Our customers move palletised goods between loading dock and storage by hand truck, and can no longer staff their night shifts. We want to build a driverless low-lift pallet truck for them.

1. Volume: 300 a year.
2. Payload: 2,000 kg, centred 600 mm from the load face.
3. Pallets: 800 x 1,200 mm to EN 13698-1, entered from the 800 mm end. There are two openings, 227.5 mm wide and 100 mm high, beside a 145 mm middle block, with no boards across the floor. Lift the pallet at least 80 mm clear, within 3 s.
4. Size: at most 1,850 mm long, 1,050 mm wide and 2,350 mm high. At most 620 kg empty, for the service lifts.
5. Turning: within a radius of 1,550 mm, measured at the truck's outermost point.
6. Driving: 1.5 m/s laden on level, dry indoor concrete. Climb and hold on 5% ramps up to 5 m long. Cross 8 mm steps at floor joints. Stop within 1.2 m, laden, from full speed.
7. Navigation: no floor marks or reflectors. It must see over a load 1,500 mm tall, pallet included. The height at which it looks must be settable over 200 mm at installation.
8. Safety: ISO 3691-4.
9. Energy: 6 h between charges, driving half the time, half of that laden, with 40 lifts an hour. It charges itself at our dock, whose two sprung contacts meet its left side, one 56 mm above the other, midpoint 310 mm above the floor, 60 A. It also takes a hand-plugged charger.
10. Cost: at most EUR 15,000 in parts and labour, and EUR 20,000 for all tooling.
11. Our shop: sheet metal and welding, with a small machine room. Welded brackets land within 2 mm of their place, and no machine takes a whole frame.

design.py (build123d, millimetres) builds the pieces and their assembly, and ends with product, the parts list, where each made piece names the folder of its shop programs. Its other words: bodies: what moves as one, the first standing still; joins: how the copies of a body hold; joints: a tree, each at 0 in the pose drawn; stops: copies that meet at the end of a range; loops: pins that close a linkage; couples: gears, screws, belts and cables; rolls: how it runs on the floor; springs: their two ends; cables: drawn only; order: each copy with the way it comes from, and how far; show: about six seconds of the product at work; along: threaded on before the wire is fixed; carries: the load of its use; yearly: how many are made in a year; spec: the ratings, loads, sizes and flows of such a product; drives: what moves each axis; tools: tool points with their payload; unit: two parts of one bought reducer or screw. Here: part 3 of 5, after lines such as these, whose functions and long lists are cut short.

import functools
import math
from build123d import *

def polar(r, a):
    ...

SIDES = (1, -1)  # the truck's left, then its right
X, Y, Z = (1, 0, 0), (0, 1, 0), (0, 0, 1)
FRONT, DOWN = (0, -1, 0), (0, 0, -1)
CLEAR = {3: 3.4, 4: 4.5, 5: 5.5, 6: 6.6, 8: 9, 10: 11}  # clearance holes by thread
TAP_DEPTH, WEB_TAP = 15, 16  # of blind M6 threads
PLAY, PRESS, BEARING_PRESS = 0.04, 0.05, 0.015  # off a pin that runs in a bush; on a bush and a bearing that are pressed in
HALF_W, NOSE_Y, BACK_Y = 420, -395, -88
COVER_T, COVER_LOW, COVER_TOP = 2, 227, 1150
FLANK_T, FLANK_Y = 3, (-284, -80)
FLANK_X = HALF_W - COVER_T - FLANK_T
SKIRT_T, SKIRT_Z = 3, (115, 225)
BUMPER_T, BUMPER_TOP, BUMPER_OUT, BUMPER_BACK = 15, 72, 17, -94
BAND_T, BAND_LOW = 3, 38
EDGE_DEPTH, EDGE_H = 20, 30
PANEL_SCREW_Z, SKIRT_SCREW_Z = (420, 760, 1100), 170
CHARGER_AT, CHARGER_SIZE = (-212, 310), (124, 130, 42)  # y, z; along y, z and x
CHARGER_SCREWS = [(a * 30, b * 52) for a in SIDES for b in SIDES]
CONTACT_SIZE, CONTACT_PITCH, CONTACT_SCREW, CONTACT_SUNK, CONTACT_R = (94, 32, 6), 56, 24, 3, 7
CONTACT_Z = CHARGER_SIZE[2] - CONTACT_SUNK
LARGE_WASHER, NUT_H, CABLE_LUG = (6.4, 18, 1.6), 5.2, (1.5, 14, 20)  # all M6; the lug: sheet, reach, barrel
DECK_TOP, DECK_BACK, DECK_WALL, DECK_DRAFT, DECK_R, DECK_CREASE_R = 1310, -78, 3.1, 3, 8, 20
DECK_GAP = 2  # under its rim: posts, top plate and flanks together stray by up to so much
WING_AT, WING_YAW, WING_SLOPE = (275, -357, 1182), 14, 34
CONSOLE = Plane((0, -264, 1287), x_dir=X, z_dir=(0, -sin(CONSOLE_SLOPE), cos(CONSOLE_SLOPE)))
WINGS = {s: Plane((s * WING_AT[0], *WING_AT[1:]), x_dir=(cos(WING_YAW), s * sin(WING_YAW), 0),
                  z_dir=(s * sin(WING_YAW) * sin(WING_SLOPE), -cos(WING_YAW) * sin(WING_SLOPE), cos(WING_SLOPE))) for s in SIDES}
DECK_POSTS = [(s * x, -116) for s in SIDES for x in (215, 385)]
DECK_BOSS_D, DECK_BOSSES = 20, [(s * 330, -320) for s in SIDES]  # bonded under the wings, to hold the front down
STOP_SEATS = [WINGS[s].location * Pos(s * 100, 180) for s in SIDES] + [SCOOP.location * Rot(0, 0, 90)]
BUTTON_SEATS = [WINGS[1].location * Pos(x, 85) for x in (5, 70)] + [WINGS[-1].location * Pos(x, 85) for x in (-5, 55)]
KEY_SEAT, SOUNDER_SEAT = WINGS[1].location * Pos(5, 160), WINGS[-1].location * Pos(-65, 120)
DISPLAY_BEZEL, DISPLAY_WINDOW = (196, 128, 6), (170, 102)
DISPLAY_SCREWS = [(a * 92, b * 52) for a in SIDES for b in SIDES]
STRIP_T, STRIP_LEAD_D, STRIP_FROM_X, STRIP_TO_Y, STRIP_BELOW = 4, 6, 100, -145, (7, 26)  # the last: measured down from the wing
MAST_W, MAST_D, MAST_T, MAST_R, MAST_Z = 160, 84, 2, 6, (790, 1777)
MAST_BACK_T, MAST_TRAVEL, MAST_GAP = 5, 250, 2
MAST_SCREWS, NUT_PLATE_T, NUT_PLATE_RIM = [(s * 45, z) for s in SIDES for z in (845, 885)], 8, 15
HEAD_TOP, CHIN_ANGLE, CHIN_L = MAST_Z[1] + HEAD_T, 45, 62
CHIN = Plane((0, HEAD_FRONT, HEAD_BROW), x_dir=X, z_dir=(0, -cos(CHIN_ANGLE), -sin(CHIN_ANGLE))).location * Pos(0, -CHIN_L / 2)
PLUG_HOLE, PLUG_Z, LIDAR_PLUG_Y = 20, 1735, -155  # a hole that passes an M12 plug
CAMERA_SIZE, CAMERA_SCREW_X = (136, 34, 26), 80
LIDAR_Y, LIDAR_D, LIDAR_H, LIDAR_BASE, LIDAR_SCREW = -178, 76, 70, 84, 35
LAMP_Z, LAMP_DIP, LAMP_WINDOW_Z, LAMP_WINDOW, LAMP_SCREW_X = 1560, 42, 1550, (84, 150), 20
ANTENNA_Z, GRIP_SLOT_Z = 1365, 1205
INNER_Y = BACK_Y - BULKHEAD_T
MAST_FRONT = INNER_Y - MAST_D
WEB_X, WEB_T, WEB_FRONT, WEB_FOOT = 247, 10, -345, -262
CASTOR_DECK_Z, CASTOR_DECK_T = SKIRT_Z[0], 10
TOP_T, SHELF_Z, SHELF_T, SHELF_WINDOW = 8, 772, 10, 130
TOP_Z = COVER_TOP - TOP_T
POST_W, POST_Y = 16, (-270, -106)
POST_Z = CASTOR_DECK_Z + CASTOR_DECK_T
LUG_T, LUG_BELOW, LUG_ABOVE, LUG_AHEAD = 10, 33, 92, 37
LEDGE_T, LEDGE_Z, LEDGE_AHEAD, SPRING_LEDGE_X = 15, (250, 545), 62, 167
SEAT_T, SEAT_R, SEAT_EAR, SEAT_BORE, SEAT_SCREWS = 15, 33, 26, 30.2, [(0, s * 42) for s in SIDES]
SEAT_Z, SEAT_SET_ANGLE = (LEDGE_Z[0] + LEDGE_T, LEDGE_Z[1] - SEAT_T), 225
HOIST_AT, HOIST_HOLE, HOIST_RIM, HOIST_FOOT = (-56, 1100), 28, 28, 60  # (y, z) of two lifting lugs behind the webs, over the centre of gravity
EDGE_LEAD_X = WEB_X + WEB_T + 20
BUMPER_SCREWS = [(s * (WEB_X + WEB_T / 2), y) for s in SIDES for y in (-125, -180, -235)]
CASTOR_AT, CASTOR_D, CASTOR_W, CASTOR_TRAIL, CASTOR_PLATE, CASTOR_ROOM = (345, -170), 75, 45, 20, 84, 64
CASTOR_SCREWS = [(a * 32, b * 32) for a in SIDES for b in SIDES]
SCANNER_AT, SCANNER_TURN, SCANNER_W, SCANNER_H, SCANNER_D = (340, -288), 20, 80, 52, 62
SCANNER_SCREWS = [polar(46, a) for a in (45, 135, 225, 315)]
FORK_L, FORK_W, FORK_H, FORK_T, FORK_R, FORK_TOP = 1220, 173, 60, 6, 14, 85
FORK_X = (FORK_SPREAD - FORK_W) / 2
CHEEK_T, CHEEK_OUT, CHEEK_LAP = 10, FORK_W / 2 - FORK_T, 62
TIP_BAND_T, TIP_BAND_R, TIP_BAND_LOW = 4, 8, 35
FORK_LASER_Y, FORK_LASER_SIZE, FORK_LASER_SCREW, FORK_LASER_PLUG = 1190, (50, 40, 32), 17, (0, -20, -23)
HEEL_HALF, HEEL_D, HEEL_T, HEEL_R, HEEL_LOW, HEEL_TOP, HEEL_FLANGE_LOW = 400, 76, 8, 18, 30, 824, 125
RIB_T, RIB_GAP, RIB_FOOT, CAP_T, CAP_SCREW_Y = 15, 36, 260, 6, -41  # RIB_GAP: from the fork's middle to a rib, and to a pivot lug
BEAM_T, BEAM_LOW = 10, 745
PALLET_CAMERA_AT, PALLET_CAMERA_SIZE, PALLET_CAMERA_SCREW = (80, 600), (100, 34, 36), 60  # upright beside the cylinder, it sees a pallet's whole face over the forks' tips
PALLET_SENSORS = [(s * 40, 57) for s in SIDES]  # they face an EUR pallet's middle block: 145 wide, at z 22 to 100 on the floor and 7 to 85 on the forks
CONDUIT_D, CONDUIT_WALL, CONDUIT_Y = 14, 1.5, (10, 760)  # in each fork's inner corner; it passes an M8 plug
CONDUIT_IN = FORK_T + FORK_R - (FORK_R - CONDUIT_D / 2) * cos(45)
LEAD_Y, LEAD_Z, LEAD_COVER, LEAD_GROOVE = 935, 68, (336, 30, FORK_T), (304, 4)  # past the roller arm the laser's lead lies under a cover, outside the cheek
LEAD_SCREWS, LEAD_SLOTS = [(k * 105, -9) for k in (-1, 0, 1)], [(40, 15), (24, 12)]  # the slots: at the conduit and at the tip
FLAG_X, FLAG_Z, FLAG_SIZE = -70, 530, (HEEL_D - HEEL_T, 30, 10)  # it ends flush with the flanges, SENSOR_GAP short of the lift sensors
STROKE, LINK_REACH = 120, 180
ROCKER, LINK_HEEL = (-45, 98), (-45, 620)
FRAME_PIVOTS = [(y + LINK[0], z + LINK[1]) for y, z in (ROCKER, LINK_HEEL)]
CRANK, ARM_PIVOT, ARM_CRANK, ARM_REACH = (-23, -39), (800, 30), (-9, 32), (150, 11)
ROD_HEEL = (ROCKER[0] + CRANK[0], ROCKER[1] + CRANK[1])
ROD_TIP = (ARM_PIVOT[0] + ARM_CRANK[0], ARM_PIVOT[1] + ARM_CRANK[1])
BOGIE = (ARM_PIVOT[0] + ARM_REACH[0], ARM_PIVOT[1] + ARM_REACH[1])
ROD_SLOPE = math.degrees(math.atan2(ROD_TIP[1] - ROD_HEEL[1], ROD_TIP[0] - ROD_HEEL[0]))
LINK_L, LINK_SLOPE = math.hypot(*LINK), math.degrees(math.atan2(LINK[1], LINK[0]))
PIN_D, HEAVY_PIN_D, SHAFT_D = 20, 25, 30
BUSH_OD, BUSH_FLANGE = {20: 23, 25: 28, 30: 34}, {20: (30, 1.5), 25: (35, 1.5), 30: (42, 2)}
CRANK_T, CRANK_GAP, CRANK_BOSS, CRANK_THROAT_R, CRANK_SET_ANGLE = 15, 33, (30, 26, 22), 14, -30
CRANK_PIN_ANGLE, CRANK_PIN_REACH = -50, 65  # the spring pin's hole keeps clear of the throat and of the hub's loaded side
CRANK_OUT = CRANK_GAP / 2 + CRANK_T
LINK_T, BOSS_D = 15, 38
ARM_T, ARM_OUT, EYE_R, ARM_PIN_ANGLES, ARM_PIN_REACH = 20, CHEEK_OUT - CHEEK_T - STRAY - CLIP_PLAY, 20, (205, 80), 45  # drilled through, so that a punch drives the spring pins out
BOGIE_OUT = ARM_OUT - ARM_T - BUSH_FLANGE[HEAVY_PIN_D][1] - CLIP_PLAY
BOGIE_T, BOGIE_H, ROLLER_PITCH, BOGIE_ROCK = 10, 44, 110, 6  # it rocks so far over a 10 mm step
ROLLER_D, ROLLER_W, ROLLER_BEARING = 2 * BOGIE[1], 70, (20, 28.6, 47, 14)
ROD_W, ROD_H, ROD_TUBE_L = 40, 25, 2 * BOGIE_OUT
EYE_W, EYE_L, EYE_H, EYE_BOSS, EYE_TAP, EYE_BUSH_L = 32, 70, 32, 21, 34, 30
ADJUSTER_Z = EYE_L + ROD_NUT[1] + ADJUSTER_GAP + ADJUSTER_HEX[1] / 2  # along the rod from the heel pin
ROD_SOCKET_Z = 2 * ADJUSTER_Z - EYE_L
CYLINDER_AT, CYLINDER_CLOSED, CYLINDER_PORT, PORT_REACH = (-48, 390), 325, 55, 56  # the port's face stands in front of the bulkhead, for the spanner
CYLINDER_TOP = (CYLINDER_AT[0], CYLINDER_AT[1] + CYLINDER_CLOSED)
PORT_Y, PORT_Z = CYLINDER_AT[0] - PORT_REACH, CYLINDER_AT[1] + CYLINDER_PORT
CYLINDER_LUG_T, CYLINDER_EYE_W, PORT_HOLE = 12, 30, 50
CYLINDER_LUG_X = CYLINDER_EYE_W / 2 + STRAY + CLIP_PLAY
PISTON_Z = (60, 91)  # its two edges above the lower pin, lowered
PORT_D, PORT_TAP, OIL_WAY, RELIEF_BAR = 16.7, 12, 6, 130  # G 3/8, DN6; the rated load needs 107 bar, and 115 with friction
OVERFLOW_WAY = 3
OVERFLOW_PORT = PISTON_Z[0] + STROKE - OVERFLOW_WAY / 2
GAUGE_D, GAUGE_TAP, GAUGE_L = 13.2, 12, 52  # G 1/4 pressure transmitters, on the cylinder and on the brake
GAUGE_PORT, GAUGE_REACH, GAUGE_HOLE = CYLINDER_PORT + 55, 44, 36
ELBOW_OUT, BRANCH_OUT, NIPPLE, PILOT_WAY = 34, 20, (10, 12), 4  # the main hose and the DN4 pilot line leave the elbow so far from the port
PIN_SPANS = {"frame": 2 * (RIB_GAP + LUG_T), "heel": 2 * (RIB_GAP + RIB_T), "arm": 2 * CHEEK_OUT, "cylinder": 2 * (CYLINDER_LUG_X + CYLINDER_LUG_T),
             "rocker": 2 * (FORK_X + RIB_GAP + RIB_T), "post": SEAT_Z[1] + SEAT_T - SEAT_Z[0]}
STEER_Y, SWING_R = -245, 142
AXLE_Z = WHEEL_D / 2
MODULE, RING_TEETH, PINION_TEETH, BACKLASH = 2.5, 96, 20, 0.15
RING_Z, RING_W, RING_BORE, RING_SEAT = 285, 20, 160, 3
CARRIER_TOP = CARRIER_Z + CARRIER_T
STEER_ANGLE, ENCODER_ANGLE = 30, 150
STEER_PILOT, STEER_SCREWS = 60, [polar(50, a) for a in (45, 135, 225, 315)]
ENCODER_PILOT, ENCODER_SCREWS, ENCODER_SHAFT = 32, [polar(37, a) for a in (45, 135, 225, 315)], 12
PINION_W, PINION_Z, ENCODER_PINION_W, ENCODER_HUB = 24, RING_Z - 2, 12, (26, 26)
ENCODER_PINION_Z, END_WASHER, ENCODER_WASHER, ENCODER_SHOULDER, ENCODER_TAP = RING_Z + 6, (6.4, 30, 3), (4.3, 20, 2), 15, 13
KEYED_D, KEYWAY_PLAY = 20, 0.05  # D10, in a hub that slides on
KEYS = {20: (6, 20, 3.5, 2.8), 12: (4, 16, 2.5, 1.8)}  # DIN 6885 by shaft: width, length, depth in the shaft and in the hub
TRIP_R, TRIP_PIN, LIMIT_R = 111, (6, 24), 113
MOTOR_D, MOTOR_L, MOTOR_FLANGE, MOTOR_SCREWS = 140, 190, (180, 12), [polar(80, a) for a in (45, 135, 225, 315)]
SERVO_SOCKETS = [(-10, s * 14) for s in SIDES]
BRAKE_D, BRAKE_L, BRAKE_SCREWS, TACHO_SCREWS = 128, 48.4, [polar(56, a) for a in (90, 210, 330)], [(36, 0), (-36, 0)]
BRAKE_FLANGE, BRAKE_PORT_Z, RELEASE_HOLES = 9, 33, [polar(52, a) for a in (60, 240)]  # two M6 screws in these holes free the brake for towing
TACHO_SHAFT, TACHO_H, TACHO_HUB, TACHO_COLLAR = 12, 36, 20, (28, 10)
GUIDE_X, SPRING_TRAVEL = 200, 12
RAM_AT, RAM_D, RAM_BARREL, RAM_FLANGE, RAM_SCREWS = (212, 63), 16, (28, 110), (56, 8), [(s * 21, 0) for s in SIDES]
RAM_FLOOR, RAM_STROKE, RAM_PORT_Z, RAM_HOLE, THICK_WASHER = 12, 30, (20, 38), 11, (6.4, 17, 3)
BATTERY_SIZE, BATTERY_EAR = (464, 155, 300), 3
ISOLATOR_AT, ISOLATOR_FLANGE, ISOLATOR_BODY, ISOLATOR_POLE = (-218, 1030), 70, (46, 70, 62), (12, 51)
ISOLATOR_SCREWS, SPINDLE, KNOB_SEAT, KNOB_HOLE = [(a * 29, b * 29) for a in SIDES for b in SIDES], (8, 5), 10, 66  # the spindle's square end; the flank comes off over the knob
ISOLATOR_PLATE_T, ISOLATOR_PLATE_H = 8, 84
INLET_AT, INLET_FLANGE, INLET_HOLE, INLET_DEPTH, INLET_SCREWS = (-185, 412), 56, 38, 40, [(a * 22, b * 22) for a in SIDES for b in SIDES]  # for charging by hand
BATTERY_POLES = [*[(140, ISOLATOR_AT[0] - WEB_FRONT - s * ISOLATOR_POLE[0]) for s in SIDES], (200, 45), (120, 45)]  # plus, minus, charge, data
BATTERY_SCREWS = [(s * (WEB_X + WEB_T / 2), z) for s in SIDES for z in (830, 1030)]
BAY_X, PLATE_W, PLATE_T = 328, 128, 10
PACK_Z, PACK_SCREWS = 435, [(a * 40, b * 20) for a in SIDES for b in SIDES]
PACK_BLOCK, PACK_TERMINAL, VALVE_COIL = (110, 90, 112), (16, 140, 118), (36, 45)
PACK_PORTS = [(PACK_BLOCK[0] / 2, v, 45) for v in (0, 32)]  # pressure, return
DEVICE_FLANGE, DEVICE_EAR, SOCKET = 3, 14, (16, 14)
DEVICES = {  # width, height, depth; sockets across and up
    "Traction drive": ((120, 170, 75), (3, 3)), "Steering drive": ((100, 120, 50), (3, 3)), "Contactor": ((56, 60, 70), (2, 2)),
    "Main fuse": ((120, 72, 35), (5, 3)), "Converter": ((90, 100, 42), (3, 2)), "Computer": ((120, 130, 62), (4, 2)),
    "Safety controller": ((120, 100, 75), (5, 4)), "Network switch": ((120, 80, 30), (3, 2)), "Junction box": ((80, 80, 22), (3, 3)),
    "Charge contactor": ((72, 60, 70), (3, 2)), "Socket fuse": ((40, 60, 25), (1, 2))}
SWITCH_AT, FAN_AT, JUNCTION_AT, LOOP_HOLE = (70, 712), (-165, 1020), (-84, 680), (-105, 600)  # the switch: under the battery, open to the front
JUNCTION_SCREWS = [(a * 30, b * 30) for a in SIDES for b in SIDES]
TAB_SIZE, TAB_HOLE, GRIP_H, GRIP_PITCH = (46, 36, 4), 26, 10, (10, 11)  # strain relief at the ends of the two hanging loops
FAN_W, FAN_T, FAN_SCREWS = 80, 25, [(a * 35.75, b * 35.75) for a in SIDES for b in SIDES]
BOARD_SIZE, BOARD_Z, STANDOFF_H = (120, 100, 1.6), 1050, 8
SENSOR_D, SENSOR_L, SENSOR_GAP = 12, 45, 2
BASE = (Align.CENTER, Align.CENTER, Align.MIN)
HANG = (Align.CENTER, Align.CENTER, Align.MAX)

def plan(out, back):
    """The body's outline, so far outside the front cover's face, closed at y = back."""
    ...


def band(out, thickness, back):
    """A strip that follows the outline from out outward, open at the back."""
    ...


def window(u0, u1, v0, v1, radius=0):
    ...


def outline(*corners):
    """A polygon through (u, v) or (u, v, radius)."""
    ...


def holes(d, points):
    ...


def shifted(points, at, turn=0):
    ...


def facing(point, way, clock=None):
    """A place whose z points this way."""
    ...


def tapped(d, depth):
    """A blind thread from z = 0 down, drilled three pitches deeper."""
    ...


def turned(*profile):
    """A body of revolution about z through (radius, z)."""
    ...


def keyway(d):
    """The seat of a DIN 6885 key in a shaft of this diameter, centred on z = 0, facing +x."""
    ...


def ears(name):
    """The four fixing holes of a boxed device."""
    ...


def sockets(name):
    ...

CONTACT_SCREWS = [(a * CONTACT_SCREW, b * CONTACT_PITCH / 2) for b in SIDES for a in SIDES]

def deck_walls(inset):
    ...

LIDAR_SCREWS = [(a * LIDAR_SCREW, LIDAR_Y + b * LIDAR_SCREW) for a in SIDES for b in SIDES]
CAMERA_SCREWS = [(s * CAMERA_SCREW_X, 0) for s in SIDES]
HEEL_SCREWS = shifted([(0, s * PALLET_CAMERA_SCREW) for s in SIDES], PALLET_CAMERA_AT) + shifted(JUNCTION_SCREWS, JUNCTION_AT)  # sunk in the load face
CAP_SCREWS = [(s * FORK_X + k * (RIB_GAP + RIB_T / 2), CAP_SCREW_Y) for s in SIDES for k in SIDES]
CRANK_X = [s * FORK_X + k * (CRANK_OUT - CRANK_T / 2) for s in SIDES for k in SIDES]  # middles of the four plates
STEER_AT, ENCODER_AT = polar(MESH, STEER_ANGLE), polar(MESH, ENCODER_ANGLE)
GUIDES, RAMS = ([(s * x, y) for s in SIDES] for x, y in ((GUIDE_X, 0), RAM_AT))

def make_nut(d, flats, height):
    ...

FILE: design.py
def make_encoder_hub():
    """The encoder's hollow shaft, with its collar on top."""
    bore, hub, collar, top = TACHO_SHAFT / 2, TACHO_HUB / 2, TACHO_COLLAR[0] / 2, TACHO_H + TACHO_COLLAR[1]
    with BuildPart() as part:
        add(turned((bore + 0.5, 1), (hub, 1), (hub, TACHO_H), (collar, TACHO_H), (collar, top), (bore, top), (bore, 1.5)))
        with Locations(facing((0, 0, TACHO_H + TACHO_COLLAR[1] / 2), X)):
            Cylinder(2, collar, align=BASE, mode=Mode.SUBTRACT)
    return part.part


def make_steering_servo():
    with BuildPart() as part:
        with BuildSketch():
            Rectangle(90, 90)
            Circle(58, mode=Mode.INTERSECT)
            add(holes(CLEAR[6], STEER_SCREWS), mode=Mode.SUBTRACT)
        extrude(amount=10)
        add(turned((0, -5), ((STEER_PILOT - PLAY) / 2, -5), ((STEER_PILOT - PLAY) / 2, 0), (40, 0), (40, 105, 3), (0, 105)))  # planetary gearbox
        extrude(Plane.XY.offset(105) * window(-30, 30, -30, 30, 10), 125)  # servo and its encoder
        extrude(Plane.XY.offset(230) * holes(SOCKET[0], SERVO_SOCKETS), SOCKET[1])
        Cylinder(12.55, 60, mode=Mode.SUBTRACT)
    return part.part


def make_steering_shaft():
    """From the pinion's underside up into the gearbox."""
    r, top = (KEYED_D - 0.02) / 2, CARRIER_TOP - PINION_Z + 29.9
    with BuildPart() as part:
        add(turned((0, 0.5), (r - 0.5, 0.5), (r, 1), (r, PINION_W), (12.5, PINION_W), (12.5, top), (0, top)))
        with Locations((0, 0, PINION_W / 2)):
            add(keyway(KEYED_D), mode=Mode.SUBTRACT)
        Cylinder(3, 18, align=BASE, mode=Mode.SUBTRACT)
    return part.part


def make_steering_encoder():
    with BuildPart() as part:
        with BuildSketch():
            RectangleRounded(64, 64, 5)
            add(holes(CLEAR[5], ENCODER_SCREWS), mode=Mode.SUBTRACT)
        extrude(amount=6)
        add(turned((0, -6), ((ENCODER_PILOT - PLAY) / 2, -6), ((ENCODER_PILOT - PLAY) / 2, 0), (29, 0), (29, 50, 3), (SOCKET[0] / 2, 50), (SOCKET[0] / 2, 50 + SOCKET[1]), (0, 50 + SOCKET[1])))
        Cylinder(ENCODER_SHOULDER / 2 + 0.05, 40, mode=Mode.SUBTRACT)
    return part.part


def make_encoder_shaft():
    """Its end screw draws the keyed pinion against the shoulder."""
    r, step, top = (ENCODER_SHAFT - 0.02) / 2, ENCODER_HUB[1], CARRIER_TOP - ENCODER_PINION_Z + 19.9
    with BuildPart() as part:
        add(turned((0, 0.5), (r - 0.5, 0.5), (r, 1), (r, step), (ENCODER_SHOULDER / 2, step), (ENCODER_SHOULDER / 2, top), (0, top)))
        with Locations((0, 0, step / 2)):
            add(keyway(ENCODER_SHAFT), mode=Mode.SUBTRACT)
        Cylinder(2, ENCODER_TAP, align=BASE, mode=Mode.SUBTRACT)
    return part.part


# Castors and load rollers
def make_castor_plate():
    with BuildPart() as part:
        with BuildSketch():
            RectangleRounded(CASTOR_PLATE, CASTOR_PLATE, 8)
            add(holes(8, CASTOR_SCREWS), mode=Mode.SUBTRACT)
        extrude(amount=-10)
        add(turned((0, -10), (34, -10), (34, -17), (8, -17), (8, -24), (13, -24), (13, -28), (0, -28)))  # race and kingpin
    return part.part


def make_castor_fork():
    axle, half = CASTOR_D / 2 - CASTOR_DECK_Z, CASTOR_W / 2 + 0.5
    with BuildPart() as part:
        add(turned((8.1, -17.1), (36, -17.1), (36, -33), (13.2, -33), (13.2, -23.9), (8.1, -23.9)))
        for s in SIDES:
            with BuildSketch(Plane.YZ.offset(s * half)):
                add(outline((-20, -30), (22, -30), (CASTOR_TRAIL + 14, axle - 14, 12), (CASTOR_TRAIL - 16, axle - 14, 12)))
            extrude(amount=s * 6)
        with Locations(facing((0, CASTOR_TRAIL, axle), X)):
            Cylinder(7.5, 2 * half + 14)
    return part.part


def make_castor_wheel():
    return turned((7.55, -CASTOR_W / 2), (CASTOR_D / 2, -CASTOR_W / 2, 4), (CASTOR_D / 2, CASTOR_W / 2, 4), (7.55, CASTOR_W / 2))


def make_load_roller():
    half, seat, floor = ROLLER_W / 2, (ROLLER_BEARING[2] - BEARING_PRESS) / 2, ROLLER_W / 2 - ROLLER_BEARING[3]
    return turned((seat, -half), (ROLLER_D / 2, -half, 4), (ROLLER_D / 2, half, 4), (seat, half), (seat, floor), (20, floor), (20, -floor), (seat, -floor))


# Hydraulics
def cylinder_eye(z, way):
    with BuildPart() as part:
        with BuildSketch(Plane.YZ):
            add(holes(50, [(0, z)]))
            add(window(-20, 20, z, z + way * 29))
            add(holes(HEAVY_PIN_D + 0.1, [(0, z)]), mode=Mode.SUBTRACT)
        extrude(amount=CYLINDER_EYE_W / 2, both=True)
    return part.part


def make_cylinder_barrel():
    """A drilled pad joins the transmitter's port to the piston's room, inside the burst valve; another vents the rod's room to the overflow."""
    gland, end = PISTON_Z[1] + STROKE, CYLINDER_CLOSED - 41
    vent, bore, drilling = gland - 2, 25, 30
    with BuildPart() as part:
        add(turned((0, 29), (30, 29, 2), (30, end, 2), (15.05, end), (15.05, gland), (bore, gland), (bore, 51), (0, 51)))
        add(cylinder_eye(0, 1))
        for low, high in ((CYLINDER_PORT, GAUGE_PORT), (OVERFLOW_PORT, vent)):
            extrude(Plane.XZ.offset(bore + 1) * window(-8, 8, low - 8, high + 8, 6), 10)
        for z, reach, d, depth, way, through in ((CYLINDER_PORT, PORT_REACH, PORT_D, PORT_TAP, OIL_WAY, bore - 5), (OVERFLOW_PORT, PORT_REACH, PORT_D, PORT_TAP, OVERFLOW_WAY, bore - 5),
                                                 (GAUGE_PORT, GAUGE_REACH, GAUGE_D, GAUGE_TAP, PILOT_WAY, drilling - 2)):
            with Locations(facing((0, -reach, z), FRONT)):
                Cylinder(12.5, reach - bore - 1, align=HANG)
                Cylinder(d / 2, depth, align=HANG, mode=Mode.SUBTRACT)
                Cylinder(way / 2, reach - through, align=HANG, mode=Mode.SUBTRACT)
        for low, high in ((CYLINDER_PORT, GAUGE_PORT), (OVERFLOW_PORT, vent)):
            extrude(Plane.XY.offset(low) * holes(2.5, [(0, -drilling)]), high - low, mode=Mode.SUBTRACT)
        extrude(Plane.XZ.offset(bore - 1) * holes(OVERFLOW_WAY, [(0, vent)]), drilling - bore + 3, mode=Mode.SUBTRACT)
    return part.part


def make_cylinder_rod():
    low, high = PISTON_Z
    with BuildPart() as part:
        add(turned((0, 51), (16, 51), (16, low), (24.95, low), (24.95, high), (15, high), (15, CYLINDER_CLOSED - 27), (0, CYLINDER_CLOSED - 27)))
        add(cylinder_eye(CYLINDER_CLOSED, -1))
    return part.part


def make_straight_fitting():
    with BuildPart() as part:
        add(turned((OIL_WAY / 2, -11), (PORT_D / 2, -11), (PORT_D / 2, 0), (9, 0), (9, 32), (OIL_WAY / 2, 32)))
        add(make_nut(10, 22, 12))
    return part.part


def elbow(*outlets):
    """Each outlet: how far from the port, its way, its diameter and its bore."""
    with BuildPart() as part:
        add(turned((0, -11), (PORT_D / 2, -11), (PORT_D / 2, 0), (10, 0), (10, 46, 3), (0, 46)))
        add(make_nut(10, 22, 12))
        for out, way, d, bore in outlets:
            with Locations(facing((0, 0, out), way)):
                Cylinder(d / 2, 22, align=BASE)
                Cylinder(bore / 2, 22, align=BASE, mode=Mode.SUBTRACT)
        Cylinder(OIL_WAY / 2, 76, mode=Mode.SUBTRACT)
    return part.part


def make_elbow_fitting():
    return elbow((ELBOW_OUT, (-1, 0, 0), 18, OIL_WAY), (BRANCH_OUT, X, NIPPLE[0], PILOT_WAY))


def make_return_elbow():
    return elbow((ELBOW_OUT, (-1, 0, 0), 18, OIL_WAY))


def make_pressure_transmitter():
    """Its sealing face lies on z = 0, and its plug on top."""
    with BuildPart() as part:
        add(turned((1.5, 0), (1.5, 1 - GAUGE_TAP), (GAUGE_D / 2, 1 - GAUGE_TAP), (GAUGE_D / 2, 0), (9, 0), (9, GAUGE_L - 12, 2), (6, GAUGE_L - 12), (6, GAUGE_L), (0, GAUGE_L), (0, 0)))
        with Locations((0, 0, 1)):
            add(make_nut(10, 19, 12))
    return part.part


def make_ram_barrel():
    """The pilot line comes in at one nipple and goes on from the other."""
    (d, height), (length, t) = RAM_BARREL, RAM_FLANGE
    with BuildPart() as part:
        with BuildSketch():
            SlotOverall(length, d)
            add(holes(CLEAR[6], RAM_SCREWS), mode=Mode.SUBTRACT)
        extrude(amount=t)
        add(turned((0, t), (d / 2, t), (d / 2, height, 2), (0, height)))
        add(turned((0, RAM_FLOOR), (RAM_D / 2 + 1, RAM_FLOOR), (RAM_D / 2 + 1, height / 2), (RAM_D / 2 + 0.03, height / 2), (RAM_D / 2 + 0.03, height), (0, height)), mode=Mode.SUBTRACT)
        with Locations(*[facing((0, d / 2 + NIPPLE[1], z), Y) for z in RAM_PORT_Z]):
            Cylinder(NIPPLE[0] / 2, NIPPLE[1] + 2, align=HANG)
            Cylinder(PILOT_WAY / 2, NIPPLE[1] + d / 2, align=HANG, mode=Mode.SUBTRACT)
    return part.part


RAM_TOP = LEDGE_Z[1] - CARRIER_TOP


def make_ram_plunger():
    foot = RAM_FLOOR + RAM_STROKE / 2
    with BuildPart() as part:
        add(turned((0, foot), (RAM_D / 2, foot), (RAM_D / 2, RAM_TOP - 0.5), (RAM_D / 2 - 0.5, RAM_TOP), (0, RAM_TOP)))
        with Locations((0, 0, RAM_TOP)):
            add(tapped(6, TAP_DEPTH), mode=Mode.SUBTRACT)
    return part.part


def make_power_pack():
    """The valve block's back on z = 0; the motor stands on it, and the tank hangs below."""
    w, h, depth = PACK_BLOCK
    with BuildPart() as part:
        Box(w, h, depth, align=BASE)
        with Locations(facing((0, 0, depth / 2 + 2), Y)):
            add(turned((0, h / 2), (47, h / 2), (47, 165, 6), (30, 165), (30, 180, 4), (0, 180)))
            add(turned((0, -h / 2), (50, -h / 2), (50, -55), (55, -60), (55, -215, 15), (0, -215)))
        with Locations((0, 0, depth)):
            Cylinder(VALVE_COIL[0] / 2, VALVE_COIL[1], align=BASE)  # coil of the lowering valve
            Cylinder(10, VALVE_COIL[1] + 14, align=BASE)  # its hand release
            with Locations((35, 0, 0)):
                add(make_nut(4, 19, 22))  # relief valve
        with Locations(*[(s * PACK_TERMINAL[0], *PACK_TERMINAL[1:]) for s in SIDES]):
            Cylinder(SOCKET[0] / 2, 22, align=HANG)  # motor terminals
        with Locations(*[facing(at, X) for at in PACK_PORTS]):
            Cylinder(PORT_D / 2, PORT_TAP, align=HANG, mode=Mode.SUBTRACT)
        extrude(holes(8, PACK_SCREWS), 16, mode=Mode.SUBTRACT)
    return part.part


# Electrical units
def make_battery():
    w, depth, h = BATTERY_SIZE
    low = SHELF_Z + SHELF_T
    with BuildPart() as part:
        extrude(window(-w / 2, w / 2, 0, depth, 4), h)
        with BuildSketch(Plane.XZ):  # front panel, whose ears lie on the webs
            add(window(-WEB_X - WEB_T - 5, WEB_X + WEB_T + 5, 0, h, 4))
            add(holes(CLEAR[6], [(x, z - low) for x, z in BATTERY_SCREWS]), mode=Mode.SUBTRACT)
        extrude(amount=BATTERY_EAR)
        for s in SIDES:  # handles
            with BuildSketch(Plane.YZ.offset(s * 110)):
                add(window(-32, 5, h / 2 - 60, h / 2 + 60, 10))
                add(window(-24, 5, h / 2 - 52, h / 2 + 52, 4), mode=Mode.SUBTRACT)
            extrude(amount=5, both=True)
        extrude(Plane.XY.offset(h) * holes(SOCKET[0], BATTERY_POLES), SOCKET[1] / 2)
    return part.part


def make_device(name):
    """A boxed unit on its mounting flange, with its sockets toward +z."""
    (w, h, depth), _ = DEVICES[name]
    with BuildPart() as part:
        with BuildSketch():
            RectangleRounded(w, h + 2 * DEVICE_EAR, 4)
            add(holes(CLEAR[5], ears(name)), mode=Mode.SUBTRACT)
        extrude(amount=DEVICE_FLANGE)
        extrude(window(-w / 2, w / 2, -h / 2, h / 2, 5), depth)
        chamfer(part.edges().group_by(Axis.Z)[-1], 2)
        if h >= 100:
            with Locations(*[(s * w / 2, 0, z) for s in SIDES for z in range(12, depth - 8, 9)]):
                Box(12, h, 4, mode=Mode.SUBTRACT)  # cooling ribs
        extrude(Plane.XY.offset(depth) * holes(SOCKET[0], sockets(name)), SOCKET[1])
    return part.part


def make_junction_box():
    (w, h, depth), _ = DEVICES["Junction box"]
    with BuildPart() as part:
        extrude(window(-w / 2, w / 2, -h / 2, h / 2, 5), depth)
        chamfer(part.edges().group_by(Axis.Z)[-1], 2)
        extrude(Plane.XY.offset(depth) * holes(SOCKET[0], sockets("Junction box")), SOCKET[1])
        extrude(holes(4, JUNCTION_SCREWS), 10, mode=Mode.SUBTRACT)
    return part.part


def make_isolator():
    """Its spindle's boss passes the plate; the battery's leads come in from above, and go on from below."""
    w, h, depth = ISOLATOR_BODY
    with BuildPart() as part:
        with BuildSketch():
            RectangleRounded(ISOLATOR_FLANGE, ISOLATOR_FLANGE, 5)
            add(holes(CLEAR[5], ISOLATOR_SCREWS), mode=Mode.SUBTRACT)
        extrude(amount=DEVICE_FLANGE)
        extrude(window(-w / 2, w / 2, -h / 2, h / 2, 5), depth)
        Cylinder(11, ISOLATOR_PLATE_T, align=HANG)
        with Locations(facing((0, 0, -ISOLATOR_PLATE_T), DOWN)):
            Box(SPINDLE[0], SPINDLE[0], SPINDLE[1], align=BASE)
        extrude(holes(4, ORIGIN), -ISOLATOR_PLATE_T - SPINDLE[1], mode=Mode.SUBTRACT)
        with Locations(*[facing((s * ISOLATOR_POLE[0], 0, ISOLATOR_POLE[1]), Y) for s in SIDES]):
            Cylinder(SOCKET[0] / 2, h + 2 * SOCKET[1])
    return part.part


def make_isolator_knob():
    """Drawn switched on."""
    with BuildPart() as part:
        add(turned((0, 0), (26, 0), (26, 10, 3), (0, 10)))
        extrude(window(-7, 7, -30, 30, 6), 32)
        extrude(Plane.YZ * holes(8, [(20, 21)]), 7, both=True, mode=Mode.SUBTRACT)  # for a padlock
        Box(SPINDLE[0] + 0.1, SPINDLE[0] + 0.1, SPINDLE[1], align=BASE, mode=Mode.SUBTRACT)
        with Locations((0, 0, 32)):
            CounterBoreHole(CLEAR[4] / 2, 4, 32 - KNOB_SEAT)
    return part.part


def make_charging_socket():
    """Its cap is shut."""
    with BuildPart() as part:
        with BuildSketch():
            RectangleRounded(INLET_FLANGE, INLET_FLANGE, 5)
            add(holes(CLEAR[5], INLET_SCREWS), mode=Mode.SUBTRACT)
        extrude(amount=DEVICE_FLANGE)
        add(turned((0, -INLET_DEPTH), (INLET_HOLE / 2 - 0.5, -INLET_DEPTH, 4), (INLET_HOLE / 2 - 0.5, 0), (21, 0), (21, 16), (23, 16), (23, 24, 3), (0, 24)))
    return part.part


def make_fan_frame():
    with BuildPart() as part:
        with BuildSketch():
            RectangleRounded(FAN_W, FAN_W, 4)
            add(holes(4.3, FAN_SCREWS), mode=Mode.SUBTRACT)
            Circle(FAN_W / 2 - 1.8, mode=Mode.SUBTRACT)
        extrude(amount=FAN_T)
        Cylinder(17.5, 3, align=BASE)
        with PolarLocations(0, 2, angular_range=180):
            Box(FAN_W - 2, 4, 3, align=BASE)
    return part.part


def make_fan_rotor():
    with BuildPart() as part:
        with Locations((0, 0, 14)):
            Cylinder(17.5, 21.8)
            with PolarLocations(26, 7):
                Box(20, 20, 1.2, rotation=(50, 0, 0))
    return part.part


def make_scanner():
    """It hangs head down: the optics look out between skirt and bumper."""
    with BuildPart() as part:
        with BuildSketch():
            RectangleRounded(SCANNER_W, SCANNER_W, 6)
        extrude(amount=SCANNER_H)
        add(turned((0, 0), (SCANNER_D / 2, 0), (SCANNER_D / 2, -14), (SCANNER_D / 2 - 5, -44, 3), (0, -44)))
        with Locations((0, 0, SCANNER_H)):
            Cylinder(SOCKET[0] / 2, SOCKET[1], align=BASE)
        extrude(holes(4, SCANNER_SCREWS), 10, mode=Mode.SUBTRACT)
    return part.part


def make_contact_edge():
    with BuildPart() as part:
        extrude(band(BUMPER_OUT + BAND_T, EDGE_DEPTH, BUMPER_BACK), EDGE_H, dir=Z)
        outer = plan(BUMPER_OUT + BAND_T + EDGE_DEPTH - 1, 0).face()
        fillet([e for e in part.edges() if e.bounding_box().size.Z < 1 and not outer.is_inside((e.position_at(0.5).X, e.position_at(0.5).Y, 0))], 9)
    return part.part

def make_left_light():
    """A soft light profile, bonded along the deck's edge."""
    with BuildPart() as part:
        add(deck_walls(-STRIP_T))
        add(deck_walls(0), mode=Mode.SUBTRACT)
        split(bisect_by=WINGS[1].offset(-STRIP_BELOW[0]), keep=Keep.BOTTOM)
        split(bisect_by=WINGS[1].offset(-STRIP_BELOW[1]), keep=Keep.TOP)
        extrude(Plane.XY.offset(COVER_TOP + DECK_GAP) * window(STRIP_FROM_X, 2 * HALF_W, 2 * NOSE_Y, STRIP_TO_Y), DECK_TOP - COVER_TOP - 2 * DECK_GAP, mode=Mode.INTERSECT)
    return part.part


def make_right_light():
    return mirror(make_left_light(), Plane.YZ)


def make_lidar_base():
    with BuildPart() as part:
        with BuildSketch():
            RectangleRounded(LIDAR_BASE, LIDAR_BASE, 7)
            add(holes(CLEAR[3], shifted(LIDAR_SCREWS, (0, -LIDAR_Y))), mode=Mode.SUBTRACT)
        extrude(amount=3)
        add(turned((0, 0), (LIDAR_D / 2, 0), (LIDAR_D / 2, 14, 2), (14, 14), (14, LIDAR_H - 9), (LIDAR_D / 2 + 3, LIDAR_H - 9), (LIDAR_D / 2 + 3, LIDAR_H, 3), (0, LIDAR_H)))
    return part.part


def make_lidar_window():
    return turned((LIDAR_D / 2 - 9, 14), (LIDAR_D / 2 - 7, 14), (LIDAR_D / 2 - 3, LIDAR_H - 9), (LIDAR_D / 2 - 5, LIDAR_H - 9))


def make_depth_camera():
    w, h, depth = CAMERA_SIZE
    with BuildPart() as part:
        with BuildSketch():
            SlotOverall(2 * CAMERA_SCREW_X + 18, 18)
            add(holes(CLEAR[3], CAMERA_SCREWS), mode=Mode.SUBTRACT)
        extrude(amount=3)
        extrude(window(-w / 2, w / 2, -h / 2, h / 2, 12), depth)
        fillet(part.edges().group_by(Axis.Z)[-1], 3)
        extrude(Plane.XY.offset(depth) * holes(14, [(-42, 0), (0, 0), (42, 0)]), -2, mode=Mode.SUBTRACT)  # lenses
    return part.part


def make_pallet_camera():
    """Its glass lies on z = 0, against the heel wall's window."""
    w, h, depth = PALLET_CAMERA_SIZE
    with BuildPart() as part:
        with BuildSketch():
            SlotOverall(2 * PALLET_CAMERA_SCREW + 18, 18)
            add(holes(4, [(s * PALLET_CAMERA_SCREW, 0) for s in SIDES]), mode=Mode.SUBTRACT)
        extrude(amount=10)
        extrude(window(-w / 2, w / 2, -h / 2, h / 2, 5), depth)
        extrude(holes(16, [(-26, 0), (0, 0), (26, 0)]), 2, mode=Mode.SUBTRACT)  # lenses
    return part.part


def make_fork_laser():
    w, length, h = FORK_LASER_SIZE
    with BuildPart() as part:
        extrude(window(-w / 2, w / 2, -length / 2, length / 2, 6), -h)
        extrude(holes(4, [(s * FORK_LASER_SCREW, 0) for s in SIDES]), -12, mode=Mode.SUBTRACT)
    return part.part


def make_spot_lamp():
    """Its foot lies on z = 0; its spot falls on the floor 1.5 m ahead of the nose."""
    with BuildPart() as part:
        extrude(window(-30, 30, -14, 14, 4), 12)
        extrude(window(-8, 8, -10, 10), 30)
        with Locations(Location((0, 8, 24), (LAMP_DIP, 0, 0))):
            add(turned((0, 0), (22, 0, 4), (32, 18), (32, 44), (28, 44), (28, 40), (0, 40)))
        extrude(holes(6, [(s * LAMP_SCREW_X, 0) for s in SIDES]), 10, mode=Mode.SUBTRACT)
    return part.part


def make_antenna():
    return turned((0, -12), (SENSOR_D / 2, -12), (SENSOR_D / 2, 0), (18, 0), (16, 14, 6), (0, 14))


def make_barrel_sensor():
    """An M12 sensor with its face on z = 0."""
    with BuildPart() as part:
        Cylinder(SENSOR_D / 2, SENSOR_L, align=BASE)
        chamfer(part.edges().filter_by(GeomType.CIRCLE), 0.8)
    return part.part


def make_display():
    w, h, t = DISPLAY_BEZEL
    with BuildPart() as part:
        extrude(window(-w / 2, w / 2, -h / 2, h / 2, 10), t + 2)
        chamfer(part.edges().group_by(Axis.Z)[-1], 1.5)
        with Locations((0, 0, t + 2)):
            Box(154, 86, 1.5, mode=Mode.SUBTRACT)  # the 7 inch screen
        with BuildSketch():
            RectangleRounded(DISPLAY_WINDOW[0] - 2, DISPLAY_WINDOW[1] - 2, 6)
        extrude(amount=-28)
        extrude(holes(4, DISPLAY_SCREWS), t, mode=Mode.SUBTRACT)
    return part.part


def panel_barrel(collar):
    return turned((0, -18), (11, -18), (11, 0), (14.75, 0), (14.75, collar, 1.5), (0, collar))


def make_panel_barrel():
    return panel_barrel(11)


def make_stop_head():
    return turned((0, 11), (9, 11), (9, 20), (20, 20, 1.5), (20, 39, 9.5), (0, 39))


def make_button_cap():
    return turned((0, 11), (11.25, 11), (11.25, 13, 0.8), (0, 13))


def make_key_lock():
    with BuildPart() as part:
        add(turned((0, 11), (9.5, 11), (9.5, 13, 0.6), (0, 13)))
        with BuildSketch(Plane.YZ):
            add(window(-4, 4, 12, 24))
            add(window(-12, 12, 22, 42, 7))
            add(holes(5, [(0, 37)]), mode=Mode.SUBTRACT)
        extrude(amount=1, both=True)
    return part.part


def make_sounder():
    with BuildPart() as part:
        add(turned((0, -40), (11, -40), (11, 0), (23, 0), (23, 16, 4), (0, 16)))
        with Locations((0, 0, 16)):
            with PolarLocations(10, 6):
                Cylinder(2, 6, mode=Mode.SUBTRACT)
    return part.part


def make_panel_nut():
    with BuildPart() as part:
        with BuildSketch():
            Circle(14.5)
            with PolarLocations(14.5, 12):
                Circle(1.2, mode=Mode.SUBTRACT)
            Circle(11, mode=Mode.SUBTRACT)
        extrude(amount=-6)
    return part.part


def make_contact_block():
    with BuildPart() as part:
        extrude(Plane.XY.offset(-18) * window(-15, 15, -15, 15, 2), -6)
        with Locations((0, 0, -24)):
            with GridLocations(10, 0, 2, 1):
                Box(9.7, 38, 23, align=HANG)
    return part.part


# Where every copy stands
def across(x, thickness=0, at=(0, 0), turn=0):
    """A plate of this thickness, or a pin, centred on x and drawn in (y, z)."""
    return Plane.YZ.offset(x - thickness / 2).location * Pos(*at) * Rot(0, 0, turn)


def wall(y, at=(0, 0)):
    """A plate drawn in (x, z), with its back on y and its thickness toward the nose."""
    return Plane.XZ.offset(-y).location * Pos(*at)


def both_hands(x, y, z, thickness):
    """A level plate on the left, and the same plate turned over on the right."""
    return [Pos(x, y, z), Pos(-x, y, z + thickness) * Rot(0, 180, 0)]


def in_forks(at, thickness=0, turn=0):
    return [across(s * FORK_X, thickness, at, turn) for s in SIDES]


def fork_pairs(outside, thickness, at=(0, 0)):
    """Two plates in each fork, with their outer faces so far from its middle."""
    return [across(s * FORK_X + k * (outside - thickness / 2), thickness, at) for s in SIDES for k in SIDES]


def fork_faces(out, at, way=1):
    return [facing((s * FORK_X + k * out, *at), (way * k, 0, 0)) for s in SIDES for k in SIDES]


def pin_ends(pins, use, out=0):
    """Both ends of these pins, so far outside the faces that they span."""
    return [place * Rot(a, 0, 0) * Pos(0, 0, PIN_SPANS[use] / 2 + out) for place in pins for a in (0, 180)]


def on(places, points, z=0):
    return [place * Pos(u, v, z) for place in places for u, v in points]


def under(places, points, z=0):
    return [place * Rot(180, 0, 0) for place in on(places, points, z)]


def key_seat(d, z):
    return facing((d / 2 - KEYS[d][2], 0, z), X, Z)


UNIT = Pos(0, STEER_Y)
MOTOR = UNIT * Pos(0, 0, CARRIER_TOP) * Rot(0, 0, -90)
BRAKE = MOTOR * Pos(0, 0, MOTOR_L + BRAKE_FLANGE)
TACHO = BRAKE * Pos(0, 0, BRAKE_L)
SERVO, ENCODER = (UNIT * Pos(*at, CARRIER_TOP) * Rot(0, 0, a) for at, a in ((STEER_AT, STEER_ANGLE), (ENCODER_AT, ENCODER_ANGLE)))
PINION, ENCODER_PINION = (seat * Pos(0, 0, z - CARRIER_TOP) * Rot(0, 0, 180 / PINION_TEETH) for seat, z in ((SERVO, PINION_Z), (ENCODER, ENCODER_PINION_Z)))
WHEEL = across(0, 0, (STEER_Y, AXLE_Z))
TRIP_Z = RING_Z + RING_W - TRIP_PIN[1] / 2
CHARGER = across(FLANK_X + FLANK_T, 0, CHARGER_AT)
PLATE_Y = INNER_Y - PLATE_T
PACK = wall(PLATE_Y, (-BAY_X, PACK_Z))
GRIP_Y = LIDAR_PLUG_Y - GRIP_PITCH[1] / 2
TABS = [Pos((TAB_SIZE[0] - MAST_W) / 2 + MAST_T, GRIP_Y, MAST_Z[0] + 10), Pos(15 - SHELF_WINDOW, GRIP_Y, SHELF_Z + SHELF_T),
        Pos(LOOP_HOLE[0] - GRIP_PITCH[1] / 2, BACK_Y + TAB_SIZE[0] / 2, LOOP_HOLE[1] - 80) * Rot(0, 0, -90)]  # in the mast, on the shelf, behind the bulkhead
LIVE_STUDS, LUG_Z = CONTACT_SCREWS[1::2], -LARGE_WASHER[2] - NUT_H
BOARD = wall(PLATE_Y, (-BAY_X, BOARD_Z))
AXLES = [(BOGIE[0] + k * ROLLER_PITCH / 2, BOGIE[1]) for k in SIDES]
ROLLERS = [across(s * FORK_X, 0, axle, 90) for s in SIDES for axle in AXLES]
RODS = [facing((s * FORK_X, *ROD_HEEL), (0, *polar(1, ROD_SLOPE)), X) for s in SIDES]
CASTORS = [Pos(s * CASTOR_AT[0], CASTOR_AT[1], CASTOR_DECK_Z) for s in SIDES]
SCANNERS = [Pos(s * SCANNER_AT[0], SCANNER_AT[1], POST_Z) * Rot(0, 0, s * SCANNER_TURN) for s in SIDES]
LEAD_COVERS = [facing((s * (FORK_X - CHEEK_OUT), LEAD_Y, LEAD_Z), (-s, 0, 0), (0, -s, 0)) for s in SIDES]
ISOLATOR = facing((FLANK_X - (POST_W + ISOLATOR_PLATE_T) / 2, *ISOLATOR_AT), (-1, 0, 0), FRONT)
INLET = across(FLANK_X + FLANK_T, 0, INLET_AT)
ARM_PINS = list(zip((ROD_TIP, BOGIE), ARM_PIN_ANGLES))
SWITCH_SEATS = [*STOP_SEATS, *BUTTON_SEATS, KEY_SEAT]
POST_SEATS = [place for z in SEAT_Z for place in both_hands(GUIDE_X, STEER_Y, z, SEAT_T)]
SEAT_WASHERS = under(on([UNIT], GUIDES), SEAT_SCREWS, LEDGE_Z[0]) + on(on([UNIT], GUIDES), SEAT_SCREWS, LEDGE_Z[1] + LEDGE_T)
ORIGIN = [(0, 0)]

PLACES = {
    "Bulkhead": [wall(BACK_Y)],
    "Web": [across(s * (WEB_X + WEB_T / 2), WEB_T) for s in SIDES],
    "Pivot lug": [place for at in FRAME_PIVOTS for place in fork_pairs(RIB_GAP + LUG_T, LUG_T, at)],
    "Ledge": both_hands(GUIDE_X, STEER_Y, LEDGE_Z[0], LEDGE_T),
    "Spring ledge": both_hands(GUIDE_X, STEER_Y, LEDGE_Z[1], LEDGE_T),
    "Isolator plate": [across(FLANK_X - POST_W / 2, ISOLATOR_PLATE_T)],
    "Lifting lug": [across(s * (WEB_X + WEB_T / 2), LUG_T, HOIST_AT) for s in SIDES],
    "Castor deck": both_hands(0, 0, CASTOR_DECK_Z, CASTOR_DECK_T),
    "Battery shelf": [Pos(0, 0, SHELF_Z)],
    "Top plate": [Pos(0, 0, TOP_Z)],
    "Corner post": [Pos(s * (FLANK_X - POST_W / 2), y, POST_Z) for s in SIDES for y in POST_Y],
    "Deck post": on([Pos()], DECK_POSTS, COVER_TOP),
    "Cylinder lug": [across(s * (CYLINDER_LUG_X + CYLINDER_LUG_T / 2), CYLINDER_LUG_T, CYLINDER_AT) for s in SIDES],
    "Cable tab": TABS,
    "Cable grip": on(TABS, ORIGIN, TAB_SIZE[2]),
    "Grommet": [wall(INNER_Y, LOOP_HOLE), Pos(-EDGE_LEAD_X, STEER_Y, POST_Z), Pos(-EDGE_LEAD_X, STEER_Y, BUMPER_TOP), facing((0, MAST_FRONT + MAST_T, PLUG_Z), Y)],
    "Castor plate": CASTORS,
    "Castor fork": CASTORS,
    "Castor wheel": [place * across(0, 0, (CASTOR_TRAIL, CASTOR_D / 2 - CASTOR_DECK_Z)) for place in CASTORS],
    "Castor screw": on(CASTORS, CASTOR_SCREWS, CASTOR_DECK_T),

    "Bumper plate": [Pos(0, 0, BUMPER_TOP - BUMPER_T)],
    "Bumper band": [Pos(0, 0, BAND_LOW)],
    "Wheel guard": [Pos(0, 0, BUMPER_TOP)],
    "Contact edge": [Pos(0, 0, (BAND_LOW + BUMPER_TOP - EDGE_H) / 2)],
    "Bumper screw": under([Pos()], BUMPER_SCREWS, BUMPER_TOP - BUMPER_T),
    "Flank": [across(-FLANK_X - FLANK_T / 2, FLANK_T)],
    "Charging flank": [across(FLANK_X + FLANK_T / 2, FLANK_T)],
    "Flank screw": [facing((s * (FLANK_X + FLANK_T), POST_Y[1], z), (s, 0, 0)) for s in SIDES for z in PANEL_SCREW_Z],
    "Charging block": [CHARGER],
    "Charging block screw": under([CHARGER], CHARGER_SCREWS, -FLANK_T),
    "Charging contact": on([CHARGER], [(0, s * CONTACT_PITCH / 2) for s in SIDES], CONTACT_Z),
    "Contact sleeve": on([CHARGER], CONTACT_SCREWS),
    "Contact screw": on([CHARGER], CONTACT_SCREWS, CONTACT_Z + CONTACT_SIZE[2]),
    "Contact washer": under([CHARGER], CONTACT_SCREWS),
    "Contact nut": under([CHARGER], CONTACT_SCREWS, -LARGE_WASHER[2]),
    "Cable lug": under([CHARGER], LIVE_STUDS, LUG_Z),
    "Lug nut": under([CHARGER], LIVE_STUDS, LUG_Z - CABLE_LUG[0]),
    "Skirt": [Pos(0, 0, SKIRT_Z[0])],
    "Skirt screw": [facing((s * (FLANK_X + FLANK_T + SKIRT_T), y, SKIRT_SCREW_Z), (s, 0, 0)) for s in SIDES for y in POST_Y],
    "Front cover": [Pos(0, 0, COVER_LOW)],
    "Cover screw": [facing((s * HALF_W, POST_Y[0], z), (s, 0, 0)) for s in SIDES for z in PANEL_SCREW_Z],

    "Deck": [Pos()],
    "Deck washer": on([Pos()], DECK_POSTS, DECK_TOP),
    "Deck screw": on([Pos()], DECK_POSTS, DECK_TOP + LARGE_WASHER[2]),
    "Deck boss": [Pos(*at, COVER_TOP) * Rot(0, 0, s * WING_YAW) for s, at in zip(SIDES, DECK_BOSSES)],
    "Boss screw": under([Pos()], DECK_BOSSES, TOP_Z),
    "Left light": [Pos()],
    "Right light": [Pos()],
    "Display": [CONSOLE.location],
    "Display screw": under([CONSOLE.location], DISPLAY_SCREWS, -DECK_WALL),
    "Stop barrel": STOP_SEATS,
    "Stop head": STOP_SEATS,
    "Button barrel": BUTTON_SEATS,
    "Button cap": BUTTON_SEATS,
    "Key barrel": [KEY_SEAT],
    "Key lock": [KEY_SEAT],
    "Sounder": [SOUNDER_SEAT],
    "Panel nut": on(SWITCH_SEATS + [SOUNDER_SEAT], ORIGIN, -DECK_WALL),
    "Stop contacts": STOP_SEATS,
    "Button contacts": BUTTON_SEATS,
    "Key contacts": [KEY_SEAT],

    "Mast column": [Pos(0, INNER_Y, MAST_Z[0])],
    "Mast back": [wall(INNER_Y)],
    "Nut plate": [wall(INNER_Y - MAST_BACK_T)],
    "Mast washer": [facing((x, BACK_Y, z), Y) for x, z in MAST_SCREWS],
    "Mast screw": [facing((x, BACK_Y + 1.6, z), Y) for x, z in MAST_SCREWS],
    "Head box": [Pos()],
    "Head hood": [Pos()],
    "Lidar": [Pos(0, LIDAR_Y, HEAD_TOP)],
    "Lidar window": [Pos(0, LIDAR_Y, HEAD_TOP)],
    "Lidar screw": on([Pos()], LIDAR_SCREWS, HEAD_TOP + DEVICE_FLANGE),
    "Depth camera": [CHIN],
    "Depth camera screw": on([CHIN], CAMERA_SCREWS, DEVICE_FLANGE),
    "Spot lamp": [wall(INNER_Y - MAST_BACK_T, (0, LAMP_Z))],
    "Lamp screw": [facing((s * LAMP_SCREW_X, INNER_Y, LAMP_Z), Y) for s in SIDES],
    "Antenna": [facing((0, INNER_Y, ANTENNA_Z), Y)],

    "Heel wall": [Pos()],
    "Fork": [Pos(s * FORK_X, 0, FORK_TOP) for s in SIDES],
    "Conduit": [facing((s * (FORK_X - FORK_W / 2 + CONDUIT_IN), CONDUIT_Y[0], FORK_TOP - CONDUIT_IN), Y) for s in SIDES],
    "Fork cheek": fork_pairs(CHEEK_OUT, CHEEK_T),
    "Lead cover": LEAD_COVERS,
    "Lead cover screw": on(LEAD_COVERS, LEAD_SCREWS, LEAD_COVER[2]),
    "Hole plug": [facing((s * HEEL_HALF, *at), (s, 0, 0)) for s in SIDES for at in (LINK_HEEL, CYLINDER_TOP)],
    "Tip plate": [Pos(s * FORK_X, 0, FORK_TOP - FORK_T) for s in SIDES],
    "Tip band": [Pos(s * FORK_X, 0, TIP_BAND_LOW) for s in SIDES],
    "Heel rib": fork_pairs(RIB_GAP + RIB_T, RIB_T),
    "Heel beam": [wall(BEAM_T - HEEL_D)],
    "Heel lug": [across(s * (CYLINDER_LUG_X + CYLINDER_LUG_T / 2), CYLINDER_LUG_T) for s in SIDES],
    "Lift flag": [across(FLAG_X, FLAG_SIZE[2], (-HEEL_T, FLAG_Z))],
    "Heel cap": [Pos(0, 0, HEEL_TOP)],
    "Cap screw": on([Pos()], CAP_SCREWS, HEEL_TOP + CAP_T),
    "Pallet camera": [wall(-HEEL_T, PALLET_CAMERA_AT) * Rot(0, 0, 90)],
    "Heel screw": [facing((x, 0, z), Y) for x, z in HEEL_SCREWS],
    "Side seal": [Pos(s * (HEEL_HALF - HEEL_T / 2), -HEEL_D, HEEL_FLANGE_LOW) for s in SIDES],
    "Top seal": [Pos(0, -HEEL_D, HEEL_TOP)],
    "Pallet sensor": [wall(-1, at) for at in PALLET_SENSORS],
    "Pallet sensor nut": [wall(-HEEL_T, at) for at in PALLET_SENSORS],
    "Junction box": [wall(-HEEL_T, JUNCTION_AT)],
    "Fork laser": [Pos(s * FORK_X, FORK_LASER_Y, FORK_TOP - FORK_T) for s in SIDES],
    "Fork laser screw": [Pos(s * FORK_X + k * FORK_LASER_SCREW, FORK_LASER_Y, FORK_TOP) for s in SIDES for k in SIDES],

    "Rocker shaft": [across(0, 0, ROCKER, CRANK_PIN_ANGLE)],
    "Rocker bush": fork_faces(RIB_GAP, ROCKER, -1),
    "Rocker shim": fork_faces(RIB_GAP - BUSH_FLANGE[SHAFT_D][1], ROCKER, -1),
    "Frame shim": [place for at in FRAME_PIVOTS for place in fork_faces(RIB_GAP, at, -1)],
    "Heel shim": fork_faces(RIB_GAP, LINK_HEEL, -1),
    "Bell crank": fork_pairs(CRANK_OUT, CRANK_T, ROCKER),
    "Crank bush": fork_faces(CRANK_OUT, FRAME_PIVOTS[0]),
    "Crank spring pin": [facing((x, *ROCKER), (0, *polar(1, CRANK_PIN_ANGLE))) for x in CRANK_X],
    "Crank pin": in_forks(ROD_HEEL),
    "Crank set screw": on([facing((x, *ROD_HEEL), (0, *polar(1, CRANK_SET_ANGLE))) for x in CRANK_X], ORIGIN, (HEAVY_PIN_D - PLAY) / 2 + 10),
    "Frame pin": in_forks(FRAME_PIVOTS[0]) + in_forks(FRAME_PIVOTS[1]),
    "Link plate": in_forks(LINK_HEEL, LINK_T, LINK_SLOPE),
    "Link boss": in_forks(LINK_HEEL) + in_forks(FRAME_PIVOTS[1]),
    "Link bush": fork_faces(CRANK_OUT, LINK_HEEL) + fork_faces(CRANK_OUT, FRAME_PIVOTS[1]),
    "Heel pin": in_forks(LINK_HEEL),
    "Push rod": RODS,
    "Rod socket": on(RODS, ORIGIN, ROD_SOCKET_Z),
    "Rod adjuster": on(RODS, ORIGIN, ADJUSTER_Z),
    "Rod nut": on(RODS, ORIGIN, EYE_L),
    "Socket nut": under(RODS, ORIGIN, ROD_SOCKET_Z),
    "Rod eye": in_forks(ROD_HEEL, EYE_W, ROD_SLOPE),
    "Eye bush": in_forks(ROD_HEEL, EYE_BUSH_L),
    "Rod tube": in_forks(ROD_TIP),
    "Rod bush": fork_faces(ROD_TUBE_L / 2, ROD_TIP),
    "Roller arm": fork_pairs(ARM_OUT, ARM_T, ARM_PIVOT),
    "Arm bush": fork_faces(ARM_OUT - ARM_T, ARM_PIVOT),
    "Arm pin": in_forks(ARM_PIVOT),
    "Arm shim": fork_faces(CHEEK_OUT - CHEEK_T, ARM_PIVOT, -1),
    "Cross pin": [place for at, a in ARM_PINS for place in in_forks(at, 0, a)],
    "Arm spring pin": [facing((s * FORK_X + k * (ARM_OUT - ARM_T / 2), *at), (0, *polar(1, a))) for s in SIDES for k in SIDES for at, a in ARM_PINS],
    "Bogie plate": fork_pairs(BOGIE_OUT, BOGIE_T, BOGIE),
    "Bogie bush": fork_faces(BOGIE_OUT, BOGIE),
    "Roller axle": ROLLERS,
    "Axle spring pin": [Pos(s * FORK_X + k * (BOGIE_OUT - BOGIE_T / 2), *axle) for s in SIDES for k in SIDES for axle in AXLES],
    "Load roller": ROLLERS,
    "Bearing outer ring": [place for axle in AXLES for place in fork_faces(ROLLER_W / 2 - ROLLER_BEARING[3], axle)],
    "Bearing inner ring": [place for axle in AXLES for place in fork_faces(ROLLER_W / 2 - ROLLER_BEARING[3], axle)],
    "Roller shim": [place for axle in AXLES for place in fork_faces(ROLLER_W / 2, axle)],

    "Cylinder barrel": [Pos(0, *CYLINDER_AT)],
    "Cylinder rod": [Pos(0, *CYLINDER_AT)],
    "Cylinder pin": [across(0, 0, at) for at in (CYLINDER_AT, CYLINDER_TOP)],
    "Elbow fitting": [wall(PORT_Y, (0, PORT_Z))],
